Subject: Folding quadcopter for deliveries

Hello,

We build survey drones. Clinics along the rivers now ask us for one that carries medicine and samples from bank to bank. Please design a folding quadcopter with a cargo tray. We plan 10,000 a year.

Its payload rating is 2.7 kg, with the tray and its fixings counted in. The tray itself must hold the full 2.7 kg. The usual load is an insulated box of 225 x 175 x 145 mm, tied down with 25 mm webbing. Take-off mass may be 10 kg at most, and loaded it must hover for 25 minutes. Our chargers serve twelve-cell lithium batteries, 52.8 V when full. Crews change batteries in the field by hand, and no single battery fault may bring the drone down over water.

It travels in a van locker 700 mm wide, 700 mm deep and 550 mm high, with landing gear, tray and propellers on. One person must make it ready from there without tools.

It works from river banks and boats, in rain and dust, from -20 to 40 °C. Hard landings load it with three times its loaded weight. Steel hulls upset compasses, so it must find both its position, to a few centimetres, and its heading without one. It must sense obstacles in all six directions. Service data goes over USB-C.

We have our own moulding, casting, machining, sheet-metal and electronics assembly lines, a finishing shop and a print room. Our suppliers cover composites, rubber, textiles, forgings, springs, motors and cells.

Kind regards,
Head of product, delivery aircraft

---

**What 2.7 kg over water asks for**

I budget 7.5 kg for the aircraft with batteries and tray. The tray set is about 0.6 kg of that, so 2.1 kg of cargo makes up the payload rating and take-off is 9.6 kg. I reckon with 9.7, as the boards' parts aren't weighed yet. Each rotor then lifts 24 N. I want twice that in hand for gusts, so an arm is sized for 48 N at its tip. A landing at three times the weight puts 285 N on the skids, 143 N on each leg.

**Rotor size settles the hover time**

Ideal hover power is T^1.5/√(2ρA). With 533 mm propellers, a figure of merit of 0.7, 85% through motor and controller and 30 W of electronics, the brief's full 10 kg takes about 1,140 W. Two batteries of 46.2 V x 5.935 Ah hold 548 Wh; 90% of it lasts 26 minutes. Propellers of 457 mm would need a sixth more power and give 22, so they lose.

The rotor centres lie 730 mm apart in front, 620 mm behind and 591 mm from front to rear. The tightest gap between discs is therefore at least 58 mm.

**Motors below the arms, aerials above**

Upright motors would put the blades over the satellite antennas, or force those onto a mast. I hang the motors under the arm tips. The rear tips then carry two satellite domes with open sky, about 660 mm apart, and that baseline gives heading without a compass. The front tips carry the radio posts. The price is blades only about 200 mm above the ground.

**Two pairs of arms that can't share a plane**

The front and rear hinges on one side lie about 290 mm apart, but the arms reach 280 and 244 mm. Folded level, they would collide. So the rear arms fold forward, level, and the front hinges are tilted 30° so that their arms rise over them, with the motors near 400 mm up. Folded, with everything on, the drone is about 620 mm wide, 600 mm long and 470 mm high.

**A joint without play**

Peak lift bends the hinge with 48 N x 0.28 m = 13 N m. A latch beside the pin would work over a knuckle some 10 mm deep, where 0.05 mm of play becomes 1.4 mm at the rotor. Instead a screwed sleeve covers both halves and seats on a 2° cone, drawn home by an M28 x 1.5 thread. Its section (37 outside, 30 inside) sees about 5 MPa. It is glass-filled nylon, conditioned to its working moisture before it is bored, and seats with 2 mm of travel left for damp and wear. The pin only guides the fold. It stands 8 mm off centre, so the leads pass beside it.

Hinge halves are die-cast A380, then turned and milled. The arms are 24 x 22 carbon tube.

**Drive**

The motor gives 0.073 N m per ampere. Loaded hover takes 225 W at about 3,100 rpm, or 0.70 N m at 9.6 A. At the full 10 kg a front motor lifts 24.5 + 1 N and has to hold 0.75 N m. A stator 60 mm across and 10 mm long is rated at only 0.65 N m, so I take one 15 mm long. In proportion to its length it holds about 0.97 N m, 29% more than it must, and it adds about 70 g to each motor. Its peak of 1.42 N m at 19.5 A gives the 48 N. Lift goes through a collar on the shaft into two 688 bearings and a lip in the cast motor base. There is no reducer. The folding blades pull with an estimated 850 N at 5,000 rpm, still to be tested. A seat in the hub and an aluminium tie plate hold both ends of each pivot screw.

**Two batteries, one rail**

One large battery would be simpler, but its failure ends the flight. Two share the rail, each through an electronic diode on the power board, so that a short in one can't draw on the other. Braking current couldn't charge them either, so the motor boards let the rotors coast. Even at 48 N these turn at about 4,400 rpm and give 34 V, less than the rail's 36 V at 3.0 V a cell, so nothing flows back. Loaded hover draws about 24 A, and each battery has a 60 A fuse, so one can carry it. They slide in from behind on rails and float onto blade connectors. One quarter-turn retainer locks both, and a magnet and Hall switch tell the flight controller that it is locked.

**Legs and tray**

Hanging the tray from the belly would take long hangers of its own, through a shell full of sensors. I lay it on the skids instead, on two aluminium rails held by four saddles. That leaves about 210 mm under the belly's beacon for the 145 mm box, which goes in lengthwise between the struts.

At three times the load, the front rail takes three quarters, 60 N. Even as one central force over 395 mm, that is 165 MPa at the strap's recess, below the yield of 6061-T6. Each strut leans 26° and bends with 143 N x sin 26° x 0.26 m = 16 N m, or 41 MPa. The die-cast socket's tongue sees about 33 MPa outboard of its screws. A flat bar of 6061-T6 joins the two sockets, so the moulded frame isn't bent by a landing. It takes at most 143 N x 0.18 m = 26 N m, or about 263 MPa at a screw hole. 6061-T6 bar is only sure to bear 240 MPa, so the crossbar must change to a stronger alloy, such as 7075-T6, before release.

**Skins for 10,000 a year**

That volume suits moulds and dies. Frame, belly, pods and clamps are PA6-GF30 for stiffness. The body shell and top cover are polycarbonate, the battery cases a flame-retardant grade of it. Walls are about 2 mm, with draft on the main drawn faces; slanted screw holes are drilled afterwards in a jig. Foam and mesh are die-cut.

Air enters by two scoops with sills, mesh and filters, and leaves by a duct and a grille. Water from the scoops drains overboard.

**Bought parts and wiring**

Frameless motor kits, bearings, cells, connectors, carbon tubes, cameras, rangers, satellite receiver and vision computer are bought. Each arm carries two 16 AWG supply leads, a signal lead and one or two aerial leads. They are coiled inside the tube, the supply leads with over 50 mm of slack; folding takes 29. Slit silicone bushes close the bores and let leads in with their plugs on.

**Building and servicing it**

The frame comes first, with battery guide, crossbar and leg sockets. Then come the finished arms, the body shell and its cameras, and the board stack. Arm leads plug in from below before the belly closes. Top cover, legs, batteries, tray and propellers follow. In service, two screws free a propeller. A hand-turned collar frees a leg once its two saddles are off.

**Check against the brief**

- Yearly volume: met in the choice of processes.
- Payload 2.7 kg with the tray: thrust is enough by calculation. The motors' continuous rating is reckoned from the stator's length, so their heat is to be tested; the tray is to be proved with the full 2.7 kg on it.
- Box and webbing: met, with 260 mm between the fences and 1000 mm straps for at most about 815 mm round box and tray.
- Take-off mass 10 kg: not yet shown, 9.6 kg by calculation. Adding up the pieces and leads gives about 7.5 kg empty, as budgeted, but with bare boards; their parts have to fit into the 0.4 kg left.
- Hover of 25 minutes: about 27 by calculation at 9.7 kg; to be tested, also at -20 °C, where cells give less.
- Twelve cells, 52.8 V: met.
- Battery change by hand: met without tools; the 3 mm grip lip is to be tried with gloves.
- Single battery fault: met in hover for a battery that drops out. Peak current is up to 78 A, above one battery's 60 A fuse, so the flight controller then caps each motor at 14 A. That is 56 A in all and still gives about 35 N a rotor, against 24 N in hover. Whether one battery's cells can give 56 A is to be settled with their supplier. Without the diodes, a short inside one battery would draw on the other through two equal fuses; how fast the diodes cut it off is to be tested. A cell fire isn't covered: the batteries lie 9 mm apart, so a fire barrier and a vent have to be worked out before release. Like the fuses, the diodes are parts of a board that the model doesn't draw.
- Locker: met, about 620 x 600 x 470 mm.
- Ready without tools: met.
- Rain, dust and temperature: to be tested. The motors are open.
- Landing at three times the weight: missed by the crossbar, 263 MPa against 240, until its alloy is changed. Strut, socket and rail hold by calculation; the moulded tees and the joints are to be drop-tested.
- Position and heading: to be tested.
- Obstacles in six directions: missed downward. With the tray on, the belly ranger and one of the two belly cameras look onto the cargo. The other five directions are covered. A ranger has to look down from under the tray, clear of the straps; its place, its lead and its height above mud are to be worked out. The model that follows doesn't have it, and that holds up its release.
- USB-C: met, two ports.

Other weak spots: rotors that coast are slowed by drag alone, so they take longer to stop after landing, and a safe wait for the crews has to be measured. The handling in gusts is to be tested in flight. The tray's centre lies 88 mm ahead of the rotors' centre. The batteries offset about half of that, which leaves each front motor about 1 N more to lift. The saddles clear hard ground by only 2.5 mm, so they touch on soft ground; larger feet have to be worked out. Nothing latches a folded arm; friction alone steadies it, so a strap or catch for the van must be added.

design.py (build123d, millimetres) builds the pieces and their assembly, and ends with product, the parts list, where each made piece names the folder of its shop programs. Its other words: bodies: what moves as one, the first standing still; joins: how the copies of a body hold; joints: a tree, each at 0 in the pose drawn; flexible: thin and springy; stops: copies that meet at the end of a range; cables: drawn only; order: each copy with the way it comes from, and how far; show: about six seconds of the product at work; bends: pressed aside as the other moves; carries: the load of its use; yearly: how many are made in a year; spec: the ratings, loads, sizes and flows of such a product; turn: leaves its place by turning; drives: what moves each axis; tools: tool points with their payload; balances: it walks, flies, swims or balances. Part 1 of 4:

FILE: design.py
"""Folding delivery quadcopter with inverted motors, twin batteries and a cargo tray on its skids. X is forward, Y left."""
from functools import cache
from math import atan, cos, degrees, pi, radians, sin, tan

from build123d import *


UP, DOWN, FORE, AFT, LEFT, RIGHT = (0, 0, 1), (0, 0, -1), (1, 0, 0), (-1, 0, 0), (0, 1, 0), (0, -1, 0)
SIDES = (1, -1)
WALL, DRAFT, LOW_DRAFT, CAST_DRAFT, LEAD_IN, GLUE = 2, 1, 0.6, 3, 0.5, 0.1
COVE, EDGE_BREAK, SHUT_OFF = WALL / 2, 0.3, 4  # radii of inside corners, broken edges and the lean of steel that shuts on steel
M2_CLEAR, M3_CLEAR, M4_CLEAR = 2.4, 3.4, 4.5
SMALL_PILOT, SMALL_BOSS, LARGE_PILOT, LARGE_BOSS = 1.75, 4.6, 2.3, 6.4  # for tapping screws 2.2 and 2.9
O_RING_BORE, O_RING_CORD, GLAND_D, GLAND_W, GLAND_BORE = 27, 2, 27.3, 2.65, 30.6  # squeezed 18%, O-rings keep sleeves and collars from shaking loose

# Arms: front left, front right, rear left, rear right
ARM_Z, CANT, SKEW, FRONT_FOLD, REAR_FOLD = 275, 4, 30, 122, 111
FRONT_MOTOR, FRONT_HEADING, FRONT_REACH = (290, 365), 58, 280
REAR_MOTOR, REAR_HEADING, REAR_REACH = (-298, 310), 125, 244
ARM_NAMES = ("front left", "front right", "rear left", "rear right")
SPIN = (-1, 1, 1, -1)  # 1: anticlockwise from above
ROLL = (SKEW, 180 - SKEW, 180, 0)  # of each hinge: the front arms fold first and rise, the rear arms fold level under them
HUB_ANGLE = (5, 64, 72, -1)
BLADE_ANGLE = ((-4, 4), (-9, 10), (34, 20), (0, 0))
# Stowed, the front blades stay opposite each other, so that their weight can't turn the tilted rotor; the rear ones lie side by side
STOW_ANGLE, BLADE_FOLD = (42, -42, 180, 180), (0, 0, 90, 90)
TUBE_D, TUBE_BORE, TUBE_END, TUBE_PEG_X, TUBE_PEG_D = 24, 22, 4, -12, 4
CLOCK_D, CLOCK_L, CLOCK_X, CROSS_PIN_L = 3, 4, 36, 30  # pins set each bonded joint, and lock the pod on its tube

# Folding joint, about its middle, X outward; it lies under the sleeve
SEAT_D, SEAT_TAPER, TAKE_UP, SLEEVE_GLAND = 30, 2, 2, 28  # the sleeve, bored with its nylon conditioned, seats on its cone with TAKE_UP of travel left for damp, heat and wear
PIN_D, PIN_L, PIN_Y, PIN_MOUTH, KNUCKLE_R, KNUCKLE_W, KNUCKLE_RELIEF, BUSH_D, BUSH_L = 4, 20, 8, 5, 5, 8.5, 10.2, 5.5, 4
DISC_SEAT_D, FORK_LEAD, FORK_LEAD_ANGLE, DRILL_POINT = 8.1, 1, 60, 118
DISC_D, DISC_BORE, DISC_T, DISC_FITTED, GLAND_X, CABLE_BUSH_D, CABLE_BUSH_L = 8, 4.2, 0.4, 0.45, -16, 22.6, 5  # the disc springs are 0.6 high when free
FRONT_RELIEF, REAR_RELIEF, END_WALL, WAY_Y, CHEEK_Y, FORK_W = 9.6, 8.1, 14, 1, -2.5, 2 * (BUSH_L + DISC_FITTED)
LOCK_THREAD, LOCK_PITCH, LOCK_FROM, LOCK_TO = 28, 1.5, 11.5, 20
RELIEF_D, RELIEF_W, NECK_D, NECK_FROM, NECK_TO = 26, 2.15, 29, -33, -27
FLANGE_D, SHOULDER_D, FLANGE_TO, STUB_END, SPIGOT_D, SPIGOT_END, ROOT_BORE = 32, 34, -22.5, -38, 27, -68, 19.8
ROOT_MOUTH, ROOT_FLAT, ROOT_FLAT_L = 21, 11.8, 5
ROOT_SCREW_X, ROOT_SCREW_R, ROOT_SCREW_ANGLE, SPOT_FACE = -54, 16, 30, 6.2
ROOT_PAD, ROOT_PAD_TOP, ROOT_PAD_X, ROOT_PAD_SCREW, ROOT_PAD_TAP = (10.6, 16), 18, (STUB_END + NECK_TO) / 2, 4.5, 5
END_SHOULDER, END_SPIGOT, END_BORE = LOCK_TO, 32, 18.4
SLEEVE_D, SLEEVE_FLANGE, SLEEVE_FROM, SLEEVE_LIP, SLEEVE_TO, SLEEVE_TRAVEL, SLEEVE_RIBS = 37.5, 41, FLANGE_TO + TAKE_UP, LOCK_TO + TAKE_UP, 23.5, 45, (-36, -18, 0, 18, 36)

# Chassis, from the level of the arms; outlines are corners (x, y, radius) of the left half
STUB_R, STUB_FLARE, YOKE_EDGE, YOKE_REAR, YOKE_FRONT, YOKE_WAIST, FRAME_WALL = 16, 2, 14.5, -122, 108, 50, 2.4
TUB = [(130, 35, 10), (96, 66, 16), (70, 68, 40), (34, 68, 12), (22, 60, 12), (-80, 60, 14), (-104, 24, 14)]
FRAME_H, FRAME_EDGE, BELLY_H, BELLY_EDGE = 17, 1, 24, 9
BELLY_SCREWS = [(x, s * y) for x, y in ((-104, 46), (-60, 42), (50, 50), (92, 56), (112, 16)) for s in SIDES]  # one stands close behind each hinge root
NOSE_SCREWS = [(x, s * y) for x, y in ((44, 57), (80, 57), (120, 24)) for s in SIDES]
NOSE_DOWELS, DOWEL_D, DOWEL_H, DOWEL_SLOT = [(62, s * 57) for s in SIDES], 4, 5, 5.6  # the left dowel locates the shell; the right one clocks it, in a slot
SHELL_GATE, GATE_POCKET, GATE_SINK = (112, 0), 9, 0.8  # a pocket in the frame clears the scar of the shell's sprue
WEEP_HOLES, WEEP_D = [(x, s * y) for x, y in ((-74, 24), (40, 36), (102, 28)) for s in SIDES], 2
CABLE_WINDOW = (38, 102, 26)  # from x, to x, half width
BELLY_SENSOR_X, BELLY_BEACON_X = -15, 78
FRAME_RIBS, FRAME_RIB_H, RIB_T, BELLY_WELL = (-48, -16, 10), 7, 1.6, 6.4
STUB_RIBS, STUB_RIB_KNEE, STUB_RIB_TOE = ((12.5, 4, -3.5, -9), (3, -7)), (-86, -104), (-118, -126)  # in the belly, across and along the left stubs, front and rear
STUB_RIB_T, STUB_RIB_TOP, STUB_COVE = 1.5, -8, 2  # the cove blends the underside of each stub into the belly
FLOOR_Z, TUB_Y = ARM_Z + FRAME_H, TUB[4][1]

# Battery bay and batteries; a battery has its origin in the middle of its rear face
BAY_H, BAY_PLAY, BATTERY_X, BATTERY_Y, BATTERY_L, BATTERY_W, BATTERY_WALL, BATTERY_CAP = 92, 0.2, -128, 37.5, 159, 66, 1.8, 6
RAIL_W, RAIL_H, RAIL_FROM, RAIL_CORE, RAIL_TO, HUB_GROOVE, HUB_GROOVE_DEEP = 2.4, 3, -80, -24, 28, 16, 3.6
RAIL_POINT, MOUTH_FLARE, FLARE_L = 10, 2, 8  # pointed rails and flared grooves catch a pack 4 aside
BUTTON_D, BUTTON_Z = 9, 31
GRIP_H, GRIP_T, GRIP_L = 3, 2.4, 64  # the lip by which a pack is drawn out
CELLS, CELL_T, CELL_W, CELL_Y, PAD_T, PAD_FITTED = 12, 6, 54, 1.8, 10, 9  # the cells may swell by a tenth
BED, BED_Y, SIDE_PAD, SIDE_PAD_X, STOOL, STOOL_PITCH = (116, 18), 15.5, (50, 12, 2), 100, (17, 11), (34, 60)
BMS_X, BMS_SIZE, BMS_HOLES, BOARD_T = 10, (52, 46), [(-13, -19), (13, 19)], 1.6
PLUG_W, PLUG_H, PLUG_SCREW_Y, PLUG_BLADES, PLUG_PITCH = 32, 10, 20, 6, 4
PLUG_FLOAT, PLUG_BLADE, PLUG_PIN, PLUG_PIN_X, SOCKET_L = 0.8, (0.8, 6, 8), (3, 10.5), 13.4, 9.2
GUIDE_W, GUIDE_SCREWS, GUIDE_BOSS_L, POST_D = 8, (-92, -36, 20), 13, 13
KNOB_L, KNOB_W, KNOB_H, KNOB_HUB, KNOB_SEAT, KNOB_TURN = 46, 8, 13, 15, 9.2, 90
LUG_R, LUG_W, LUG_H, LUG_ARC, LUG_GROOVE, DETENT_H, DETENT_FLANK, MAGNET_R, MAGNET_ANGLE = 4.8, 2, 2.4, 100, 2.8, 0.35, 35, 5, 75
HALL_CASE, HALL_SEAT_L, HALL_SEAT_DEEP = (3, 4, 1.6), 9, 1.4  # the Hall switch stands on edge in the guide's web, so that the magnet's field crosses its face
STOOL_X, STACK_HALF = BMS_X + BOARD_T + 1, (CELLS * CELL_T - 0.2) / 2
CELLS_FROM, CELLS_TO = STOOL_X + PAD_FITTED, BATTERY_L - BATTERY_WALL - PAD_FITTED
DECK_Z, BATTERY_Z, KNOB_X = FLOOR_Z + BAY_H, FLOOR_Z + BAY_H / 2, BATTERY_X - BAY_PLAY

# Body shell and top cover
DECK = [(132, 36, 10), (97, 68, 16), (70, 70, 40), (-68, 70, 10), (-78, 66, 10), (-116, 66, 12), (-131, 40, 14)]
SEAM_Z, BULKHEAD_X, SENSOR_Z = 410, 32, 401
NOSE_X, TAIL_X, SIDE_Y = DECK[0][0], DECK[-1][0], DECK[2][1]
CAMERA_D, CAMERA_L, BEZEL_D, SIDE_BASE, END_BASE, HOOD_D, HOOD_L, FRONT_CAMERA_D = 11, 11, 15, 122, 106, 21, 27, 16
REAR_CAMERA_X, FRONT_CAMERA_X, FRONT_CAMERA_Z, TOP_SENSOR_X = -127, 125, 382, -103
RANGER_D, RANGER_PITCH, LAMP_D, LAMP_Y, BEACON_D, BEACON_X, PILOT_D, PILOT_Z = 9.5, 12.5, 21, 26.5, 18, -16, 18, 350
BRACKET_T, BRACKET_H, BRACKET_FOOT, BRACKET_DROP, BRACKET_SCREW, FOOT_SCREW, BRACKET_HOLE, BRACKET_END = 1.21, 10, 10, 10, 43, 24, 6.5, 3.5
COVER_SCREWS = [(x, s * y) for x, y in ((-92, 59.5), (-27, 63), (29, 63), (94, 55.5)) for s in SIDES]  # the front pair stands 4 further in
CAMERA_PEG, CAMERA_PEG_X, CAMERA_FLAT, CAMERA_KEY_L, PILOT_FLANGE = 1.5, 4.4, 0.8, 4, 21  # pegs and flats set each camera's roll
TOWERS, TOWER_D, TOWER_TOP = [(92, s * 54) for s in SIDES], 10.8, 396  # hollow, under the front cover screws
COVER_H, COVER_SLOPE, CROWN_H, WELL_D, WELL_DROP = 5, 8, 8, 4.8, 2
CROWN, CROWN_TOP = (-88, 106, 37), (-68, 44, 34)  # from x, to x, half width
RIBS, RIB_PITCH, RIB_W, RIB_FROM, RIB_TO, RIB_TOP, RIB_GAP, GRILLE = 9, 7.8, 3.2, -42, 104, 9.6, (-20, 42), (50, 98)
SCOOP, SCOOP_Y, SCOOP_FLOOR, FILTER, FILTER_X = (-87, -32), (38, 57), -7, (55, 12, 3), -61.5
SILL_H, SILL_T, DRAIN, DRAIN_D, SPOUT_L, GUTTER_W, GUTTER_H, SCUPPER = 3, 1.4, (-80, 41.6), 3.4, 12, 8, 6, (5, 3)  # rain leaves each scoop by a spout, a gutter and a scupper
PORT_X, PORT_Y, PORT_SIZE, PORT_CAP = 7, 48, (14, 7), [(28, -7, 2), (16, 8, 4), (-16, 8, 4), (-28, -7, 2)]
TETHER_X, TETHER_W, TETHER_T, STUD, STUD_D, STUD_BARB, NAIL_X, NAIL_GAP, PORT_SWING = 15, 3, 0.8, (20.5, -3), 3, 4.2, -21, 1.1, 120
MOUNT_PAD, POWER_BUTTON_X, PILOT_L = (108, 123, 3, 30), -60, 20
BUTTON_TOP = SEAM_Z + CROWN_H + 1
GASKET_T, GASKET_GAP, GASKET_W, PORT_GRIP, MESH = 1, 0.7, 3, 0.35, (61, 65, 0.2)

# Electronics in the body
STACK_X, STACK_SIZE, STACK_HOLES, STACK_Z, STANDOFF_L, SHORT_STANDOFF_L = 80, (60, 90), (50, 80), 302, 45, 15
FLIGHT_X, FLIGHT_SIZE, FLIGHT_HOLES, FLIGHT_Z = -54, (68, 66), (60, 58), 391
IMU_X, IMU_SIZE, IMU_H, DAMPER_D, DAMPER_H, DAMPER_PITCH = 10, 30, 11, 7, 5, 22
CHIP_H, SINK_L, SINK_W, SINK_H, SINK_BASE, FIN_T, FINS, FAN, FAN_H, FAN_HOLES = 3, 46, 50, 16, 3, 1.4, (-24.3, -8.1, -2.7, 2.7, 8.1, 24.3), 40, 10, 32
RTK_Z, COMPUTER_Z = STACK_Z + BOARD_T + STANDOFF_L, STACK_Z + 2 * BOARD_T + STANDOFF_L + SHORT_STANDOFF_L
SINK_Z = COMPUTER_Z + BOARD_T + CHIP_H
DUCT_Z, DUCT_FOOT, DUCT_WALL = SINK_Z + SINK_H + FAN_H, 46, 1.5

# Pod, about the point where the motor's axis meets the tube's, X outward
POD = [(34, 16, 11), (-31, 16, 5)]
POD_DROP, CLAMP_GAP, CLAMP_END, EAR_D, EAR_H, COLUMN_D = 28, 0.15, 8, 10, 10, 7
POD_SCREWS = [(x, s * 15.5) for x in (-21, -3) for s in SIDES]
BAND_D, BAND_L, CAP_FLANGE, SKIRT_D = 32, 4, (16.5, 3), 10.4
LIMITER_D, LIMITER_BORE, LIMITER_L, LIMITER_FLANGE, LIMITER_RIM = 4, 3.2, 28, 6.5, 0.5  # metal sleeves carry the pod screws' preload
CLAMP_NIP = 0.2  # the screws squeeze cap and pod this far onto the tube before the sleeves land on the motor base
SEAL_T, SEAL_W, SEAL_GAP = 0.5, 3, 2 * CLAMP_GAP  # foam gaskets above and below the pod
POST_FOOT, POST_TIP, POST_H = (9, 34, 15.5, 10), (13, 27, 9, 4), 88  # from x, to x, half width, corner
RTK_X, RTK_FOOT, RTK_D, RTK_TOP_D, RTK_H, RTK_SCREWS = 24, 33, 50, 44, 35, [(21, 7), (21, -7)]
AERIAL_X, AERIAL_L = (20, 28), (70, 24)  # front and rear
ESC = [(31, 13, 8), (3, 13, 1), (1, 11, 1), (-28, 11, 3)]
ESC_Z, ESC_SCREWS, BRIDGE_X, PHASE_X, PHASE_PITCH, SUPPLY_PAD = -24, [(-24.5, 0), (26, 0)], 11.2, 18.5, 5, (18.5, 10)
PEDESTAL, THERMAL_T = (8, 20, 2.2), 1  # the bridge presses its pad on a pedestal of the motor base

# Motor and propeller, in the pod's coordinates
MOTOR_D, BASE_T, BASE_SKIRT, BASE_BOSS, VENT_Y, VENT_R, SPOKE_PITCH = 68, 2.5, 4.5, 5, 21.5, 30.5, 14
BEARING_D, BEARING_W, SHAFT_D, BEARING_TOP, SPACER_L, LIP_D, STEM_D = 16, 5, 8, -29.5, 13, 14, 21  # bearings 688
STATOR_D, STACK_H, STATOR_TOP, COIL, SLOTS, POLES, AIR_GAP, YOKE_D = 60, 15, -35.5, 2.5, 24, 28, 0.3, 65
BELL_TOP, BELL_FOOT, BELL_FLOOR, BELL_HUB, PILOT_HUB, PILOT_HUB_L, COLLAR_D, COLLAR_T = -33, -57.5, 2.2, 14, 12, 3, 10, 1
HUB_SCREW_Y, HUB_T, HUB_H, HUB_BOSS, PIVOT_X, PIVOT_D, PIVOT_L, WASHER_T, PIVOT_SEAT, TIE_T, TIE_W, TIE_HOLE = 14.5, 5, 10.6, 11, 19, 5, 10, 1, 2, 2.66, 13.4, 5.1
CLIP_D, CLIP_T, CLIP_SHIM, PRESS, PILOT_PLAY = 6, 0.7, 2, 0.03, 0.04
ROOT_D, ROOT_T, PROP_PITCH, CONING, BLADE_EDGE, BLADE_SWING = 17, 4.5, 254, 2, 0.9, (-121, 149)
# radius, leading edge, trailing edge, thickness, share of the full pitch angle
BLADE = [(29, 8.5, -8.5, 4.4, 0), (40, 12, -21, 4.4, 0.2), (55, 13, -30, 4.2, 0.5), (74, 13, -32, 4, 0.74), (98, 13, -29, 3.6, 0.92), (128, 12, -25, 3.2, 1),
         (160, 11, -22, 2.8, 1), (192, 10, -19, 2.4, 1), (220, 9, -16, 2, 1), (240, 7, -15, 1.8, 1), (255, 1, -14, 1.5, 1), (266, -8, -14, 1.1, 1)]
STEM_END, BEARING_SEAT, LEAD_SLOT = BEARING_TOP - 2 * BEARING_W - SPACER_L, BEARING_D - 0.01, (16, 5)  # bearing seat M7
CLAMP_SEAT = BASE_BOSS - POD_DROP + LIMITER_L + CLAMP_NIP
BLADE_Z, BLADE_STACK = BELL_FOOT - HUB_H - WASHER_T - ROOT_T / 2, 2 * WASHER_T + ROOT_T + TIE_T

# Legs: origin at the socket's shoulder, Z up the strut
LEG_X, LEG_Y, LEG_Z, LEG_LEAN = -3, 83, 249, 26
SOCKET_W, SOCKET_TOP, SOCKET_DEEP, LEG_THREAD, LEG_PITCH, LEG_NOSE, KEY_Z, KEY_D = 32, 283, 21, 30, 1.5, 14, 16, 3
TONGUE_W, TONGUE_H, TONGUE_END, LEG_SCREWS = 20, 15, 14, (18, 50)
TONGUE_FLANGE, TONGUE_ROOT_FLANGE = 2.5, 5  # thicker outboard of the screws, where the tongue alone carries a landing
CROSSBAR, TONGUE_SEAT = (19.05, 112, 6.35), SOCKET_TOP - 0.6  # flat bar 3/4 x 1/4 inch on the tongues' milled tops
LEG_NOTCH = (SOCKET_TOP + BAY_PLAY, SOCKET_TOP - TONGUE_H - BAY_PLAY)
LEG_COLLAR_D, LEG_COLLAR_L, RING_D, RING_L, RING_END, LEG_RELIEF, MOUTH_Z, MOUTH_L = 35, 33, 27.8, 14, -29, (GLAND_D, 3.15), -0.5, 3
RING_FLAT = 13.4  # keeps the gate's scar off the collar
SKID_D, SKID_L, TEE_L, TEE_H, TEE_WALL, FOOT_D, FOOT_L, FOOT_END = 20, 328, 64, 46, 2.8, 29, 24, 4
TEE_CLEAR = 3  # a flat keeps the tee off the ground, so that the feet take the landing
SKID_Z, TEE_FLOOR = FOOT_D / 2, SKID_D / 2 + WALL
STRUT_L = (LEG_Z - SKID_Z) / cos(radians(LEG_LEAN))
SKID_Y = LEG_Y + STRUT_L * sin(radians(LEG_LEAN))

# Cargo tray
TRAY_X, TRAY, TRAY_T, TRAY_CORNER, SLOT, SLOT_GRID, SLOT_COUNT, SLOT_PAIR = 84, 286, 3, 4, (12, 3.6), (35.5, 36), (6, 8), 15
BAR_X, BAR_L, BAR_W, BAR_T, TRAY_SCREW_Y = (-53, 132), 456, 12.7, 5, (-108, -72, 72, 108)
SADDLE_SCREW, SADDLE_WALL, SADDLE_GAP, SADDLE_EAR = 17, 2, 0.4, 5
FENCE_AT, FENCE_L, FENCE_H, FENCE_FOOT, FENCE_SCREW, FENCE_POST = 130, 116, 20, 13, (7, 36), 5
FENCE_GATE_X = 3  # a hole in the tray, under the fence's foot, clears the scar of its sprue
STRAP_W, STRAP_T, STRAP_Y, STRAP_SEAT = 25, 1.2, 18, (27, 0.9)  # the rails clamp the long strap under the tray
BAR_Z = SKID_Z + SKID_D / 2
TRAY_Z = BAR_Z + BAR_T
UNDER_TRAY, UNDER_STRAP, ON_TRAY = TRAY_Z - STRAP_T / 2, TRAY_Z - 1.5 * STRAP_T, TRAY_Z + TRAY_T + STRAP_T
LONG_STRAP = [((44, -10, ON_TRAY), (1, 2, 0)), ((20, 0, ON_TRAY), (1, 2, 0)), ((-20, 14, 52), (1, 3, 0)), ((-60, 22, 62), LEFT), ((-115, 24, 62), LEFT), ((-146, 27, 46), LEFT),
              ((-144, 30, 14), LEFT), ((-116, 27, 6), LEFT), ((-90, STRAP_Y, UNDER_TRAY), LEFT), ((-74, STRAP_Y, UNDER_TRAY), LEFT), ((-40, STRAP_Y, UNDER_TRAY), LEFT), ((20, STRAP_Y, UNDER_TRAY), LEFT),
              ((90, STRAP_Y, UNDER_TRAY), LEFT), ((160, STRAP_Y, UNDER_TRAY), LEFT), ((200, STRAP_Y, UNDER_TRAY), LEFT),
              *[((x, STRAP_Y, z), LEFT) for x, z in ((218, 28), (218, 18), (200, 16), (155, 16), (110, 16), (92, 15), (92, 4), (110, 3), (165, 3), (222, 5))], ((265, 18, 16), (0, 3, 1)), ((312, 14, 14), (0, 1, 2)),
              ((340, 38, 10), (-2, 2, 1)), ((368, 66, 2), (-1, 1, 0))]
CROSS_STRAP = [((118, 62, ON_TRAY + 2), (2, 1, 0)), ((100, 84, 46), (3, 1, 0)), ((84, 114, 60), FORE), ((74, 146, 60), FORE), ((70, 168, 44), FORE), ((70, 160, UNDER_STRAP), FORE),
               ((70, 130, UNDER_STRAP), FORE), ((70, 70, UNDER_STRAP), FORE), ((70, 0, UNDER_STRAP), FORE), ((70, -55, UNDER_STRAP), FORE), ((70, -94, UNDER_STRAP), FORE),
               *[((70, y, z), FORE) for y, z in ((-112, 27), (-112, 17), (-94, 16), (-45, 16), (4, 16), (22, 15), (22, 4), (4, 3), (-55, 3), (-112, 5))],
               ((66, -146, 4), FORE), ((68, -172, 0.8), FORE), ((64, -198, 0.8), FORE), ((52, -214, 0.8), FORE), ((52, -226, 1), FORE), ((52, -226, 8), FORE), ((52, -216, 6), FORE),
               ((48, -206, 2.5), FORE), ((44, -188, 2.5), FORE), ((50, -172, 9), (3, -2, 0)), ((66, -166, 20), (1, -3, 0)), ((94, -163, 31), RIGHT), ((132, -161, 37), (1, -6, 0)), ((176, -148, 40), (1, -4, 0))]


# Features that many pieces share

def lean(height, draft=DRAFT):
    return abs(height) * tan(radians(draft))


def both(half):
    """A whole outline from its left half."""
    return [*half, *[(x, -y, r) for x, y, r in reversed(half)]]


def oblong(x0, x1, y0, y1, r):
    return [(x1, y0, r), (x1, y1, r), (x0, y1, r), (x0, y0, r)]


def centred(length, width, r):
    return oblong(-length / 2, length / 2, -width / 2, width / 2, r)


def outline(corners, z=0, inset=0, plane=Plane.XY):
    """A face from anticlockwise corners (x, y, radius), drawn in by inset."""
    turns = []
    for before, (x, y, r), after in zip([corners[-1], *corners], corners, [*corners[1:], corners[0]]):
        a, b = Vector(x - before[0], y - before[1]).normalized(), Vector(after[0] - x, after[1] - y).normalized()
        hand, half = (1 if a.cross(b).Z > 0 else -1), radians(a.get_angle(b)) / 2
        inward = (b - a).normalized()
        point, r = Vector(x, y, z) + inward * (hand * inset / cos(half)), r and max(r - hand * inset, 0.3)
        turns.append((point - a * r * tan(half), point + inward * r * (1 / cos(half) - 1), point + b * r * tan(half), r))
    edges = []
    for (start, middle, end, r), following in zip(turns, [*turns[1:], turns[0]]):
        edges += [Edge.make_three_point_arc(start, middle, end)] if r else []
        edges.append(Edge.make_line(end, following[0]))
    return plane * Face(Wire(edges))


def drafted(corners, z0, z1, inset=0, draft=DRAFT, plane=Plane.XY, mode=Mode.ADD):
    """An extrusion that narrows from z0 to z1."""
    loft([outline(corners, z0, inset, plane), outline(corners, z1, inset + lean(z1 - z0, draft), plane)], ruled=True, mode=mode)


def rod(at, d0, d1, length, way=UP):
    plane = Plane(at, z_dir=way)
    return Solid.make_cylinder(d0 / 2, length, plane) if d0 == d1 else Solid.make_cone(d0 / 2, d1 / 2, length, plane)


def boss(at, d, length, way=UP, draft=DRAFT):
    """A round boss that is d across at its tip, at one point or at each of a list."""
    add([rod(p, d + 2 * lean(length, draft), d, length, way) for p in (at if isinstance(at, list) else [at])])


def bore(at, d, depth, way=DOWN, draft=0):
    """A hole that is d across at its bottom, at one point or at each of a list."""
    add([rod(p, d + 2 * lean(depth, draft), d, depth, way) for p in (at if isinstance(at, list) else [at])], mode=Mode.SUBTRACT)


def level(points, z):
    return [(x, y, z) for x, y in points]


def countersink(places, d, clear, depth):
    """The holes for ISO 10642 screws, the tops of whose heads lie at places."""
    add([place * rod(UP, 2.24 * d + 2, d, 0.62 * d + 1, DOWN) for place in places], mode=Mode.SUBTRACT)
    add([place * rod((0, 0, 0), clear, clear, depth, DOWN) for place in places], mode=Mode.SUBTRACT)


def turned(profile, axis=Axis.Z, mode=Mode.ADD):
    """A revolved feature from (diameter, place along the axis)."""
    points = [(along, 0, -d / 2) if axis == Axis.X else (d / 2, 0, along) for d, along in profile]
    revolve(Face(Wire.make_polygon(points)), axis, mode=mode)


def creases(part, inside=False):
    """The edges at which two faces meet in a sharp outside or inside corner."""
    beside = {}
    for face in part.faces():
        for edge in face.edges():
            beside.setdefault(edge, []).append(face.normal_at(edge @ 0.5))
    return ShapeList(edge for edge, n in beside.items() if n[0].get_angle(n[-1]) > 20 and part.is_inside(edge @ 0.5 + (n[0] - n[-1]).normalized() * 0.05) == inside)


def spot(place, *point):
    return (place * Pos(*point)).position if point else place.position


def way(place, direction=UP):
    return spot(place, *direction) - place.position


def facing(at, normal, across):
    return Plane(at, x_dir=across, z_dir=normal).location


def grid(x, pitch):
    return [(x + a * pitch[0] / 2, b * pitch[1] / 2) for a in SIDES for b in SIDES]


# Where the joints and sensors lie

ARMS = range(4)
REACH, FOLD = (FRONT_REACH, FRONT_REACH, REAR_REACH, REAR_REACH), (FRONT_FOLD, FRONT_FOLD, REAR_FOLD, REAR_FOLD)
TIPS = [Pos(x, s * y, ARM_Z) * Rot(Z=s * heading) for (x, y), heading in ((FRONT_MOTOR, FRONT_HEADING), (REAR_MOTOR, REAR_HEADING)) for s in SIDES]
STUBS = [tip * Pos(X=-reach) for tip, reach in zip(TIPS, REACH)]
HINGES = [stub * Rot(X=roll) for stub, roll in zip(STUBS, ROLL)]
PODS = [tip * Rot(X=spin * CANT) for tip, spin in zip(TIPS, SPIN)]
ROTORS = [pod * Rot(Z=angle) for pod, angle in zip(PODS, HUB_ANGLE)]
PIVOTS = [rotor * Rot(Z=turn) * Pos(PIVOT_X, 0, BLADE_Z) * Rot(Z=angle) for rotor, angles in zip(ROTORS, BLADE_ANGLE) for turn, angle in zip((0, 180), angles)]
LEG_ROOT = Pos(0, LEG_Y, LEG_Z) * Rot(X=LEG_LEAN)
LEGS = [Pos(X=LEG_X) * Rot(Z=turn) * LEG_ROOT for turn in (0, 180)]
BATTERIES = [Pos(BATTERY_X, 0, BATTERY_Z) * Rot(X=turn) * Pos(Y=BATTERY_Y) for turn in (0, 180)]
BMS_PLACE = facing((BMS_X + BOARD_T, CELL_Y, 0), AFT, RIGHT)
PLUGS = [Pos(BULKHEAD_X + lean(SEAM_Z - BATTERY_Z), s * BATTERY_Y, BATTERY_Z) * Rot(Y=-DRAFT) * facing((0, 0, 0), AFT, LEFT) for s in SIDES]
KNOB = facing((KNOB_X, 0, BATTERY_Z), AFT, LEFT)
FENCES = [Pos(TRAY_X, 0, TRAY_Z + TRAY_T) * Rot(Z=turn) * Pos(X=FENCE_AT) for turn in (180, 270, 0, 90)]
SADDLES = [Pos(x, s * SKID_Y, SKID_Z) for x in BAR_X for s in SIDES]
# A sensor looks along its Z, with its face at z = 0
SIDE_VIEWS = [facing((0, s * SIDE_Y, SENSOR_Z), (0, s, 0), (-s, 0, 0)) for s in SIDES]
REAR_VIEW, FRONT_VIEW = facing((REAR_CAMERA_X, 0, SENSOR_Z), AFT, RIGHT), facing((FRONT_CAMERA_X, 0, FRONT_CAMERA_Z), FORE, LEFT)
TOP_VIEW, BELLY_VIEW = facing((TOP_SENSOR_X, 0, SEAM_Z + COVER_H + 1), UP, LEFT), facing((BELLY_SENSOR_X, 0, ARM_Z - BELLY_H), DOWN, FORE)
WALL_VIEWS = [*SIDE_VIEWS, REAR_VIEW]
CAMERAS = [view * Rot(Z=turn) * Pos(X=base / 2) for view, base in zip([*WALL_VIEWS, FRONT_VIEW, TOP_VIEW, BELLY_VIEW], [SIDE_BASE] * 2 + [END_BASE] * 4) for turn in (0, 180)]
BAR_CAMERAS = CAMERAS[:6] + CAMERAS[8:]
RANGERS = [*SIDE_VIEWS, REAR_VIEW * Pos(Z=REAR_CAMERA_X - TAIL_X), FRONT_VIEW * Pos(Z=NOSE_X - FRONT_CAMERA_X), TOP_VIEW, BELLY_VIEW]
LAMPS = [view * Pos(X=s * LAMP_Y) for view in (TOP_VIEW, BELLY_VIEW) for s in SIDES]
BEACONS = [Pos(BEACON_X, 0, SEAM_Z + CROWN_H), facing((BELLY_BEACON_X, 0, ARM_Z - BELLY_H), DOWN, FORE)]
PILOT_VIEW = facing((NOSE_X + WALL, 0, PILOT_Z), FORE, LEFT)
RAMP = (CROWN_H - COVER_H) / (CROWN[1] - CROWN_TOP[1])
UNDER_GRILLE = Pos(sum(GRILLE) / 2, 0, SEAM_Z + COVER_H - WALL + RAMP * (CROWN[1] - 0.4 * WALL - sum(GRILLE) / 2)) * Rot(Y=degrees(atan(RAMP))) * Pos(Z=-MESH[2])
PORTS = [Pos(PORT_X, 0, SEAM_Z + COVER_H) * Rot(Z=turn) * Pos(Y=PORT_Y) for turn in (0, 180)]
FOOT_SCREWS = [view * Pos(s * FOOT_SCREW, BRACKET_T - BRACKET_DROP, -CAMERA_L - BRACKET_HOLE) * Rot(X=-90) for view in WALL_VIEWS for s in SIDES]
WEB_SCREWS = [view * Pos(s * BRACKET_SCREW, 0, -CAMERA_L - BRACKET_T) * Rot(X=180) for view in (TOP_VIEW, BELLY_VIEW) for s in SIDES]
ROOT_SCREWS = [stub * Rot(X=turn + s * ROOT_SCREW_ANGLE) * Pos(ROOT_SCREW_X, 0, ROOT_SCREW_R) for turn in (0, 180) for stub in STUBS for s in SIDES]
SOCKET_SCREWS = [Pos(LEG_X, s * y, FLOOR_Z - BAY_PLAY) for s in SIDES for y in LEG_SCREWS]
HALL, HALL_LEAD = (KNOB_X + 4.2, (FRAME_WALL + HALL_CASE[1]) / 2 - HALL_SEAT_DEEP, BATTERY_Z - POST_D / 2 - 3), (-101, 2.5)  # behind the magnet of the locked retainer
HALL_SEAT = Plane((HALL[0] + (HALL_SEAT_L - HALL_CASE[0] - GLUE) / 2, HALL[2] - BATTERY_Z, -FRAME_WALL / 2))  # on the lying guide
ROOT_PAD_SCREWS = [(ROOT_PAD_X, s * ROOT_PAD_SCREW) for s in SIDES]
INTAKES = [facing((FILTER_X, s * SCOOP_Y[0], SEAM_Z + COVER_H - WALL - FILTER[1] / 2), (0, -s, 0), FORE) for s in SIDES]


# Chassis

def stub_side(stub, side, axis, value, r):
    """The corner at the end of one flank of a stub, and the corner where that flank reaches x (axis 0) or y (axis 1) = value."""
    end, back = spot(stub, STUB_END, side * STUB_R, 0), way(stub, (-1, side * tan(radians(STUB_FLARE)), 0))
    root = end + back * ((value - tuple(end)[axis]) / tuple(back)[axis])
    return [(end.X, end.Y, 0), (root.X, root.Y, r)][::side]


@cache
def chassis_body(side, inset=0):
    """The upper (1) or lower (-1) half of the chassis as a solid: a tub, and a rounded yoke that runs out into the four stubs."""
    yoke = both([*stub_side(STUBS[0], -1, 0, YOKE_FRONT, 20), *stub_side(STUBS[0], 1, 1, YOKE_WAIST, 50),
                 *stub_side(STUBS[2], -1, 1, YOKE_WAIST, 20), *stub_side(STUBS[2], 1, 0, YOKE_REAR, 60)])
    height, edge = (FRAME_H, FRAME_EDGE) if side > 0 else (BELLY_H, BELLY_EDGE)
    crest = -1 if side > 0 else 0
    with BuildPart() as tub:
        drafted(both(TUB), ARM_Z, ARM_Z + side * (height - inset), inset)
        fillet(tub.edges().group_by(Axis.Z)[crest], max(edge - inset, FRAME_EDGE))
    with BuildPart() as body:
        drafted(yoke, ARM_Z, ARM_Z + side * (STUB_R - inset), inset)
        fillet([e for e in body.edges().group_by(Axis.Z)[crest] if all((e.center() - spot(stub, STUB_END, 0, side * STUB_R)).length > 5 for stub in STUBS)], YOKE_EDGE - inset)
        if inset:
            with Locations([stub * Pos(X=SPIGOT_END - FRAME_WALL) for stub in STUBS]):
                Box(3 * STUB_R, 3 * STUB_R, 3 * STUB_R, align=(Align.MIN, Align.CENTER, Align.CENTER), mode=Mode.SUBTRACT)
        add(tub.part)
    return body.part


def chassis_seats(notch):
    """Half seats for the hinge roots, and notches for the leg sockets."""
    for x, d, depth in ((STUB_END + 1, SPIGOT_D + PILOT_PLAY * 2, STUB_END - SPIGOT_END + 1.2), (SPIGOT_END, ROOT_BORE + 1, 2 * FRAME_WALL)):
        add([stub * rod((x, 0, 0), d, d, depth, AFT) for stub in STUBS], mode=Mode.SUBTRACT)
    for s in SIDES:
        drafted(centred(TONGUE_W + 1, 12, 0), 0, notch - ARM_Z, plane=Plane((LEG_X, s * TUB_Y, ARM_Z)), mode=Mode.SUBTRACT)


def cable_window(z):
    drafted(oblong(*CABLE_WINDOW[:2], -CABLE_WINDOW[2], CABLE_WINDOW[2], 6), z + WALL + 1, z - FRAME_WALL - 1, draft=0, mode=Mode.SUBTRACT)


def battery_rails(z, side):
    """The rails grow toward the front by as much as the drafted pack shrinks, so that it has the same play from end to end."""
    for s in SIDES:
        ends = []
        for x, back, share in ((RAIL_FROM - RAIL_POINT, 1, 0.35), (RAIL_FROM, 0, 1), (RAIL_TO, -1, 1)):
            grow = lean(x - BATTERY_X - BATTERY_CAP, LOW_DRAFT)
            half, height = share * (RAIL_W / 2 + grow), share * (RAIL_H + grow)
            corners = [(-half, 0), (half, 0), (half - lean(height), height), (lean(height) - half, height)]
            ends.append(Face(Wire.make_polygon([(x + back * lean(h), s * BATTERY_Y + y, z + side * h) for y, h in corners])))
        loft(ends, ruled=True)
        drafted(oblong(RAIL_CORE, RAIL_TO - WALL, -RIB_T / 2, RIB_T / 2, 0.6), 2 * side * RAIL_H, 0, plane=Plane((0, s * BATTERY_Y, z)), mode=Mode.SUBTRACT)


def root_flat(play=0):
    """What the flat takes off the end of a hinge root's spigot."""
    y, end = ROOT_FLAT + play, SPIGOT_END + ROOT_FLAT_L - play
    with BuildPart() as flat:
        extrude(outline([(SPIGOT_END - 1, y, 0), (end, y + lean(ROOT_FLAT_L, 2), 0), (end, SPIGOT_D, 0), (SPIGOT_END - 1, SPIGOT_D, 0)]), amount=SPIGOT_D / 2, both=True)
        add(rod((SPIGOT_END - 1, 0, 0), SPIGOT_D + 1.6, SPIGOT_D + 1.6, 2 * ROOT_FLAT_L, FORE), mode=Mode.INTERSECT)
    return flat.part


def spot_faces(places):
    add([place * rod((0, 0, 0), SPOT_FACE, SPOT_FACE + 3, 2) for place in places], mode=Mode.SUBTRACT)


def frame_moulding():
    ceiling = FLOOR_Z - FRAME_WALL
    with BuildPart() as frame:
        add(chassis_body(1))
        add(chassis_body(1, FRAME_WALL), mode=Mode.SUBTRACT)
        chassis_seats(LEG_NOTCH[0])
        add([hinge * root_flat(GLUE) for hinge in HINGES])  # keys: a root goes in at one roll only
        split(bisect_by=Plane.XY.offset(ARM_Z))
        spot_faces(ROOT_SCREWS[:8])
        boss(level(NOSE_DOWELS, FLOOR_Z), DOWEL_D - GLUE, DOWEL_H, draft=LOW_DRAFT)
        battery_rails(FLOOR_Z, 1)
        for x in FRAME_RIBS:
            drafted(centred(RIB_T, 2 * TUB_Y - 3, 0), 0, -FRAME_RIB_H, plane=Plane((x, 0, ceiling)))
        boss(level(BELLY_SCREWS, ceiling), LARGE_BOSS, ceiling - ARM_Z, DOWN)
        bore(level(BELLY_SCREWS, ARM_Z), LARGE_PILOT - lean(ceiling - ARM_Z, LOW_DRAFT), ceiling - ARM_Z - 1, UP, LOW_DRAFT)
        boss(level(NOSE_SCREWS, ceiling), LARGE_BOSS, 6, DOWN)
        bore(level(NOSE_SCREWS, FLOOR_Z), LARGE_PILOT, 10)
        boss([(LEG_X, place.position.Y, ceiling) for place in SOCKET_SCREWS], 14, ceiling - TONGUE_SEAT - CROSSBAR[2], DOWN)
        countersink(SOCKET_SCREWS, 4, M4_CLEAR, 10)
        bore([(x, 0, FLOOR_Z) for x in GUIDE_SCREWS], M3_CLEAR, FRAME_WALL)
        cable_window(FLOOR_Z)
        bore((*SHELL_GATE, FLOOR_Z), GATE_POCKET, GATE_SINK, draft=45)
    return frame.part


def windows(cameras=(), rangers=(), lamps=(), depth=6, more=2 * GLUE):
    """The holes through which sensors and lamps look."""
    eyes = [place * Pos(X=s * RANGER_PITCH / 2) for place in rangers for s in SIDES]
    return [place * rod(UP, d + more, d + more, depth, DOWN) for places, d in ((cameras, CAMERA_D), (eyes, RANGER_D), (lamps, LAMP_D)) for place in places]


def bracket_bosses(screws, z):
    """Bosses from a wall at height z to the camera brackets."""
    tips = [spot(place, 0, 0, -BRACKET_T) for place in screws]
    boss([(tip.X, tip.Y, z) for tip in tips], SMALL_BOSS, abs(tips[0].Z - z), way(screws[0]))
    bore(tips, SMALL_PILOT, abs(tips[0].Z - z) + 0.8, way(screws[0], DOWN))


def stub_ribs(k):
    """Ribs that carry an arm's pull over the step from its stub down to the belly's floor; the leads pass above them."""
    rear, floor = k > 1, WALL - BELLY_H
    knee, toe = STUB_RIB_KNEE[rear], STUB_RIB_TOE[rear]
    with BuildPart() as ribs:
        for y in STUB_RIBS[rear]:
            drafted(oblong(toe - 2 * WALL, SPIGOT_END, -STUB_RIB_T / 2, STUB_RIB_T / 2, 0), floor - WALL / 2, STUB_RIB_TOP, draft=LOW_DRAFT, plane=Plane((0, SIDES[k % 2] * y, 0)))
        split(bisect_by=Plane((toe, 0, floor), z_dir=(STUB_RIB_TOP - floor, 0, toe - knee)))
    return STUBS[k] * ribs.part


def belly_moulding():
    bottom = ARM_Z - BELLY_H
    with BuildPart() as room:
        add(chassis_body(-1, WALL))
        bore(level(BELLY_SCREWS, bottom), BELLY_WELL + 3, BELLY_H, UP, DRAFT)
        fillet(room.edges(Select.NEW).filter_by_position(Axis.Z, bottom, ARM_Z - 1), COVE)
        add([stub_ribs(k) for k in ARMS], mode=Mode.SUBTRACT)
    with BuildPart() as belly:
        add(chassis_body(-1))
        fillet(creases(belly.part, inside=True), STUB_COVE)
        add(room.part, mode=Mode.SUBTRACT)
        chassis_seats(LEG_NOTCH[1])
        spot_faces(ROOT_SCREWS[8:])
        bore(level(WEEP_HOLES, bottom), WEEP_D, WALL, UP)
        bore(level(BELLY_SCREWS, bottom), BELLY_WELL, BELLY_H - WALL, UP, DRAFT)
        bore(level(BELLY_SCREWS, ARM_Z), M3_CLEAR, WALL)
        add(windows(CAMERAS[10:], RANGERS[5:], LAMPS[2:]), mode=Mode.SUBTRACT)
        bracket_bosses(WEB_SCREWS[2:], bottom + WALL)
        bore(spot(BEACONS[1]), BEACON_D + 2 * GLUE, WALL, UP)
    return belly.part


def make_centre_frame():
    with BuildPart() as frame:
        add(frame_moulding())
        add([place * rod(UP, M3_CLEAR, M3_CLEAR, 6, DOWN) for place in ROOT_SCREWS[:8]], mode=Mode.SUBTRACT)
    return frame.part


def make_belly_shell():
    with BuildPart() as belly:
        add(belly_moulding())
        add([place * rod(UP, M3_CLEAR, M3_CLEAR, 6, DOWN) for place in ROOT_SCREWS[8:]], mode=Mode.SUBTRACT)
    return belly.part


# Body

@cache
def shell_body(inset=0):
    """The nose, and the deck that reaches back over the batteries."""
    front, back, roof = BULKHEAD_X + inset, TAIL_X - 1, DECK_Z + inset
    with BuildPart() as body:
        drafted(both(DECK), SEAM_Z, FLOOR_Z + inset, inset)
        bay = [(back, FLOOR_Z - 1, 0), (front + lean(SEAM_Z - FLOOR_Z + 1), FLOOR_Z - 1, 0), (front + lean(SEAM_Z - roof), roof, 1 + inset), (back, roof, 0)]
        extrude(outline(bay, plane=Plane.XZ), amount=SIDE_Y + 1, both=True, mode=Mode.SUBTRACT)
    return body.part


def keyed_barrel(d, length, key_length, draft=0):
    """A camera's barrel, or its seat, with a flat on the rear end."""
    with BuildPart() as barrel:
        boss((0, 0, 0), d, length, DOWN, draft)
        with Locations((d / 2 - CAMERA_FLAT, 0, -length)):
            Box(d, d, key_length, align=(Align.MIN, Align.CENTER, Align.MIN), mode=Mode.SUBTRACT)
    return barrel.part


def gutters():
    """A trough on the deck from under each spout to the side wall."""
    deck, (x, y), half = DECK_Z + WALL, DRAIN, GUTTER_W / 2
    with BuildPart() as troughs:
        for s in SIDES:
            channel = oblong(x - half, x + half, *sorted((s * (y - half), s * (SIDE_Y + half))), 2)
            drafted(channel, deck, deck + GUTTER_H, -SILL_T)
            drafted(channel, deck + GUTTER_H, deck, mode=Mode.SUBTRACT)
        add(shell_body(WALL / 2), mode=Mode.INTERSECT)
    return troughs.part

def make_body_shell():
    deck, floor, top = DECK_Z + WALL, FLOOR_Z + WALL, SEAM_Z - WELL_DROP
    with BuildPart() as room:
        add(shell_body(WALL))
        fillet(creases(room.part).filter_by_position(Axis.Z, FLOOR_Z, SEAM_Z - 1), COVE)
    with BuildPart() as shell:
        add(shell_body())
        boss([spot(place, 0, 0, -CAMERA_L) for place in CAMERAS[4:6]], BEZEL_D, CAMERA_L, AFT)
        boss([spot(place, 0, 0, -HOOD_L) for place in CAMERAS[6:8]], HOOD_D, HOOD_L, FORE, 2)  # the front cameras stand out of the nose's corners
        boss(spot(PILOT_VIEW, 0, 0, -2 * WALL), PILOT_FLANGE + 1, WALL, FORE, CAST_DRAFT)
        add(room.part, mode=Mode.SUBTRACT)
        add(gutters())
        for s in SIDES:
            drafted(centred(*SCUPPER, 0), DRAIN[1], SIDE_Y, draft=0, plane=Plane((DRAIN[0], 0, deck + SCUPPER[1] / 2), x_dir=FORE, z_dir=(0, s, 0)), mode=Mode.SUBTRACT)
        add(windows(CAMERAS[:6], RANGERS[:4], depth=CAMERA_L + 1), mode=Mode.SUBTRACT)
        add([place * keyed_barrel(FRONT_CAMERA_D + PILOT_PLAY, CAMERA_L, CAMERA_KEY_L - GLUE, LOW_DRAFT) for place in CAMERAS[6:8]], mode=Mode.SUBTRACT)
        bore([spot(place) for place in CAMERAS[6:8]], FRONT_CAMERA_D - 4, HOOD_L, AFT, LOW_DRAFT)  # leaves a shoulder behind each camera
        add(PILOT_VIEW * keyed_barrel(PILOT_D + GLUE, PILOT_L, PILOT_L), mode=Mode.SUBTRACT)
        for place in PLUGS:
            drafted(centred(PLUG_W, PLUG_H, 1), 1, -WALL - 1, -PLUG_FLOAT, 0, Plane(place), Mode.SUBTRACT)
        bore([spot(place, s * PLUG_SCREW_Y, 0, 1) for place in PLUGS for s in SIDES], M2_CLEAR, WALL + 2, FORE)
        boss(level(COVER_SCREWS[:6], deck), SMALL_BOSS, top - deck, draft=LOW_DRAFT)
        boss(level(TOWERS, floor), TOWER_D, TOWER_TOP - floor, draft=LOW_DRAFT)
        bore(level(TOWERS, FLOOR_Z), TOWER_D - 2 * WALL, TOWER_TOP - floor, UP, LOW_DRAFT)
        boss(level(COVER_SCREWS[6:], TOWER_TOP), SMALL_BOSS, top - TOWER_TOP, draft=LOW_DRAFT)
        with BuildSketch(Plane.XY.offset(floor)):
            with Locations(NOSE_DOWELS[0]):
                Circle((DOWEL_D + GLUE) / 2)
            with Locations(NOSE_DOWELS[1]):
                SlotOverall(DOWEL_SLOT, DOWEL_D + GLUE, rotation=90)
        extrude(amount=-WALL, mode=Mode.SUBTRACT)
        bore(level(COVER_SCREWS, top), SMALL_PILOT, 10)
        bracket_bosses(FOOT_SCREWS, deck)
        boss(level(grid(FLIGHT_X, FLIGHT_HOLES), deck), SMALL_BOSS, FLIGHT_Z - deck)
        bore(level(grid(FLIGHT_X, FLIGHT_HOLES), FLIGHT_Z), SMALL_PILOT, FLIGHT_Z - deck + 0.6)
        boss(level(grid(STACK_X, STACK_HOLES), floor), 8, STACK_Z - floor)
        bore(level(grid(STACK_X, STACK_HOLES), STACK_Z), 4, STACK_Z - floor)  # heat-set inserts M3
        bore([*level(NOSE_SCREWS, floor), *[(x, 0, deck) for x in GUIDE_SCREWS], (*HALL_LEAD, deck)], M3_CLEAR, WALL)
        cable_window(FLOOR_Z)
        battery_rails(DECK_Z, -1)
    return shell.part


@cache
def cover_body(inset=0):
    """The top cover as a solid, from the seam up: a bevelled lid, a crown that ramps down at both ends, and two mounting pads."""
    top, slope = COVER_H - inset, 0.4 * inset
    with BuildPart() as body:
        loft([outline(both(DECK), z, i) for z, i in ((0, inset), (WALL - 0.7 * inset, inset + 0.1), (top, COVER_SLOPE + slope / 2))], ruled=True)
        loft([outline(oblong(x0, x1, -y, y, 0), z, slope) for (x0, x1, y), z in ((CROWN, top), (CROWN_TOP, CROWN_H - inset))], ruled=True)
        for y0, y1 in (MOUNT_PAD[2:], (-MOUNT_PAD[3], -MOUNT_PAD[2])):
            drafted(oblong(*MOUNT_PAD[:2], y0, y1, 4), top, top + 2.5, 0.8 * inset, 15)
    return body.part


def scoop(side, grow=0):
    """An air intake: a ramp that falls from the cover's edge toward the crown."""
    (x0, x1), (y0, y1) = SCOOP, SCOOP_Y
    low = [(x1 - 9 + grow / 2, y0 + 0.2, 0), (x1 - 9 + grow / 2, y0 + 6 + grow / 4, 1), (x0 + 4 - grow, y0 + 6 + grow / 4, 1), (x0 + 4 - grow, y0 + 0.2, 0)]
    high = [(x1 - 4 + grow, y0, 0), (x1 + 3 + grow, y1 + 0.7 * grow, 4), (x0 - grow, y1 + 0.7 * grow, 6), (x0 - grow, y0, 0)]
    if not grow:  # the pocket opens through the wall
        high = [(x, y if r else low[0][1] - lean(COVER_H - SCOOP_FLOOR, SHUT_OFF), r) for x, y, r in high]
    ramp = Solid.make_loft([outline(low, SCOOP_FLOOR - grow).outer_wire(), outline(high, COVER_H + 0.2 - 0.8 * grow).outer_wire()], ruled=True)
    if not grow:  # above a sill
        ramp -= Solid.make_loft([outline(oblong(x0, x1, 0, y0 + SILL_T, 0), SCOOP_FLOOR + z, lean(z)).outer_wire() for z in (0, SILL_H)], ruled=True)
    return ramp if side > 0 else ramp.mirror(Plane.XZ)


def make_top_cover():
    drop = Pos(Z=-SEAM_Z)
    with BuildPart() as ribs:
        for k in range(RIBS):
            y = (k - RIBS // 2) * RIB_PITCH
            for x0, x1 in ([(RIB_FROM, RIB_GAP[0]), (RIB_GAP[1], RIB_TO)] if k in (0, RIBS - 1) else [(RIB_FROM, RIB_TO)]):
                drafted(oblong(x0, x1, y - RIB_W / 2, y + RIB_W / 2, 1.4), COVER_H - 1, RIB_TOP, draft=3)
        split(bisect_by=Plane((CROWN_TOP[1], 0, RIB_TOP), z_dir=(0.03, 0, 1)), keep=Keep.BOTTOM)
    with BuildPart() as cover:
        add(cover_body())
        split(bisect_by=Plane.XY.offset(GASKET_GAP))  # the screw wells bottom on the shell's bosses and set the gasket's squeeze
        add(ribs.part)
        boss((BEACON_X, 0, COVER_H), BEACON_D + 4, RIB_TOP + 0.4 - COVER_H, draft=3)
        boss((POWER_BUTTON_X, 0, COVER_H), BUTTON_D + 5, BUTTON_TOP - SEAM_Z - COVER_H, draft=3)  # guards the button
        for places, d in ((CAMERAS[8:10], BEZEL_D), (LAMPS[:2], LAMP_D + 3)):
            boss([spot(drop * place, 0, 0, -2.5) for place in places], d, 2.5, draft=3)
        add(cover_body(WALL), mode=Mode.SUBTRACT)
        for s in SIDES:
            add(scoop(s, WALL))
            add(scoop(s), mode=Mode.SUBTRACT)
            boss((DRAIN[0], s * DRAIN[1], SCOOP_FLOOR - 1), DRAIN_D + 2.4, SPOUT_L - 1, DOWN)
            bore((DRAIN[0], s * DRAIN[1], SCOOP_FLOOR), DRAIN_D, SPOUT_L, draft=DRAFT)
        boss(level(COVER_SCREWS, COVER_H - WALL), WELL_D + 2.4, WELL_DROP + COVER_H - WALL, DOWN)
        bore(level(COVER_SCREWS, COVER_H + 1), WELL_D, COVER_H + 1, draft=DRAFT)
        bore(level(COVER_SCREWS, 0), M2_CLEAR, WELL_DROP)
        with BuildSketch():
            with Locations((sum(GRILLE) / 2, 0)):
                with GridLocations(0, RIB_PITCH, 1, RIBS - 1):
                    SlotOverall(GRILLE[1] - GRILLE[0], RIB_PITCH - RIB_W - 0.8)
        extrude(amount=RIB_TOP, taper=DRAFT, mode=Mode.SUBTRACT)
        for s in SIDES:
            drafted(centred(*PORT_SIZE, 2), 0, CROWN_H, draft=0, plane=Plane((PORT_X, s * PORT_Y, 0)), mode=Mode.SUBTRACT)
        bore([spot(drop * port, *STUD, 0) for port in PORTS], STUD_D, WALL)
        add([drop * hole for hole in windows(CAMERAS[8:10], RANGERS[4:5], LAMPS[:2])], mode=Mode.SUBTRACT)
        bracket_bosses([drop * p for p in WEB_SCREWS[:2]], COVER_H - WALL)
        bore((BEACON_X, 0, CROWN_H - WALL), BEACON_D + 2 * GLUE, 5, UP, DRAFT)
        bore((POWER_BUTTON_X, 0, 0), BUTTON_D + 2 * GLUE, RIB_TOP, UP)
    return cover.part


def make_port_cap():
    """A stud anchors the tail in the cover; the flap bends up on a thin tether when a nail lifts its tip."""
    with BuildPart() as cap:
        drafted(PORT_CAP, 0, 2.2, draft=20)
        drafted(centred(*PORT_SIZE, 2), 0, -WALL, -PORT_GRIP, 0)
        drafted(centred(TETHER_W, PORT_Y, 0), COVER_H, TETHER_T, plane=Plane((TETHER_X, 0, 0)), mode=Mode.SUBTRACT)
        drafted(oblong(2 * NAIL_X, NAIL_X, -PORT_Y, PORT_Y, 0), 0, NAIL_GAP, mode=Mode.SUBTRACT)
        boss((*STUD, 0), STUD_D, WALL, DOWN, 0)
        add(rod((*STUD, -WALL), STUD_BARB, STUD_D - 1, WALL, DOWN))
    return cap.part


def make_cover_gasket():
    with BuildPart() as gasket:
        extrude(outline(both(DECK)), amount=GASKET_T)
        extrude(outline(both(DECK), inset=GASKET_W), amount=GASKET_T, mode=Mode.SUBTRACT)
    return gasket.part


def make_grille_mesh():
    """Water-repellent mesh: air leaves by it, rain stays out."""
    with BuildPart() as mesh:
        extrude(outline(centred(*MESH[:2], 4)), amount=MESH[2])
    return mesh.part


def make_intake_mesh():
    """The same mesh before each filter."""
    with BuildPart() as mesh:
        extrude(outline(centred(*FILTER[:2], 1)), amount=MESH[2])
    return mesh.part


def duct_body(inset=0):
    foot = outline(centred(DUCT_FOOT, DUCT_FOOT, 4), inset, 0.6 * inset, Plane((STACK_X, 0, DUCT_Z)))
    mouth = outline(centred(*MESH[:2], 4), -2 * GLUE, 1.1 * inset, Plane(UNDER_GRILLE))
    return Solid.make_loft([foot.outer_wire(), mouth.outer_wire()], ruled=True)


def make_fan_duct():
    """Leads the fan's air to the grille, so that fresh air must come in by the scoops."""
    with BuildPart() as duct:
        add(duct_body())
        add(duct_body(DUCT_WALL), mode=Mode.SUBTRACT)
        bore((STACK_X, 0, DUCT_Z), FAN - 2, DUCT_WALL, UP)
        bore(level(grid(STACK_X, (FAN_HOLES, FAN_HOLES)), DUCT_Z), M3_CLEAR, DUCT_WALL, UP)
    return duct.part


def make_air_filter():
    with BuildPart() as foam:
        extrude(outline(centred(*FILTER[:2], 1)), amount=FILTER[2])
    return foam.part


def camera_bracket(base):
    """An angle that keeps a stereo pair in line."""
    back, r = -CAMERA_L - BRACKET_T, BRACKET_T
    profile = [(BRACKET_H / 2, -CAMERA_L, 0), (-BRACKET_DROP, -CAMERA_L, 2 * r), (-BRACKET_DROP, -CAMERA_L - BRACKET_FOOT, 0),
               (r - BRACKET_DROP, -CAMERA_L - BRACKET_FOOT, 0), (r - BRACKET_DROP, back, r), (BRACKET_H / 2, back, 0)]
    with BuildPart() as bracket:
        extrude(outline(profile, plane=Plane.YZ), amount=base / 2 + BRACKET_END, both=True)
        for s in SIDES:
            bore((s * base / 2, 0, -CAMERA_L), M2_CLEAR, r)
            bore((s * (base / 2 - CAMERA_PEG_X), 0, -CAMERA_L), CAMERA_PEG, r)
            bore((s * BRACKET_SCREW, 0, -CAMERA_L), M2_CLEAR, r)
            bore((s * FOOT_SCREW, -BRACKET_DROP, -CAMERA_L - BRACKET_HOLE), M2_CLEAR, r, LEFT)
    return bracket.part


def make_side_camera_bracket():
    return camera_bracket(SIDE_BASE)


def make_end_camera_bracket():
    return camera_bracket(END_BASE)


def detent_tooth(width):
    """On the tip of the guide's lug, along X. The wave washer presses one of the retainer's two notches onto it."""
    tip = LUG_GROOVE + DETENT_H
    foot = 0.9 + (tip - LUG_H) / tan(radians(DETENT_FLANK))
    with BuildPart() as tooth:
        extrude(outline([(-foot, LUG_H, 0), (foot, LUG_H, 0), (0.9, tip, 0), (-0.9, tip, 0)], LUG_R - 0.1, plane=Plane.YZ), amount=width / 2, both=True)
    return tooth.part


def make_battery_guide():
    """The web between the batteries, which carries the deck and the retainer; built lying, with Y up."""
    edge = oblong(KNOB_X + 0.4, BULKHEAD_X - 1, -BAY_H / 2, BAY_H / 2, 3)
    with BuildPart() as guide:
        for s in SIDES:
            drafted(edge, 0, s * GUIDE_W / 2, draft=LOW_DRAFT)
            drafted(edge, s * GUIDE_W / 2, s * FRAME_WALL / 2, WALL, mode=Mode.SUBTRACT)
        for x in GUIDE_SCREWS:
            for s in SIDES:
                boss((x, s * (BAY_H / 2 - 1), 0), LARGE_BOSS + 0.6, GUIDE_BOSS_L, (0, -s, 0), 0)
                bore((x, s * BAY_H / 2, 0), LARGE_PILOT, GUIDE_BOSS_L - 1, (0, -s, 0))
                drafted(oblong(x - 0.8, x + 0.8, GUIDE_BOSS_L - BAY_H / 2, BAY_H / 2 - GUIDE_BOSS_L, 0), 0, s * 3)
        boss((KNOB_X, 0, 0), POST_D, 12, FORE, 0)
        bore((KNOB_X, 0, 0), 5, 10, FORE)  # heat-set insert M4
        with BuildSketch(Plane.YZ.offset(KNOB_X)):  # the lug that stops the retainer
            with BuildLine():
                path = CenterArc((0, 0), LUG_R, -LUG_ARC / 2, LUG_ARC)
            SlotArc(path, LUG_W)
        extrude(amount=-LUG_H)
        add(facing((KNOB_X, 0, 0), AFT, LEFT) * detent_tooth(LUG_W - 0.6))
        drafted(centred(HALL_SEAT_L, HALL_CASE[2] + 2 * GLUE, 0), 0, HALL_SEAT_DEEP, plane=HALL_SEAT, mode=Mode.SUBTRACT)  # for the Hall switch and its legs
        with Locations((HALL_LEAD[0], BAY_H / 2, -GUIDE_W / 2)):
            Box(3, 3 * WALL, GUIDE_W - FRAME_WALL, mode=Mode.SUBTRACT)  # way for the Hall switch's lead
    return guide.part
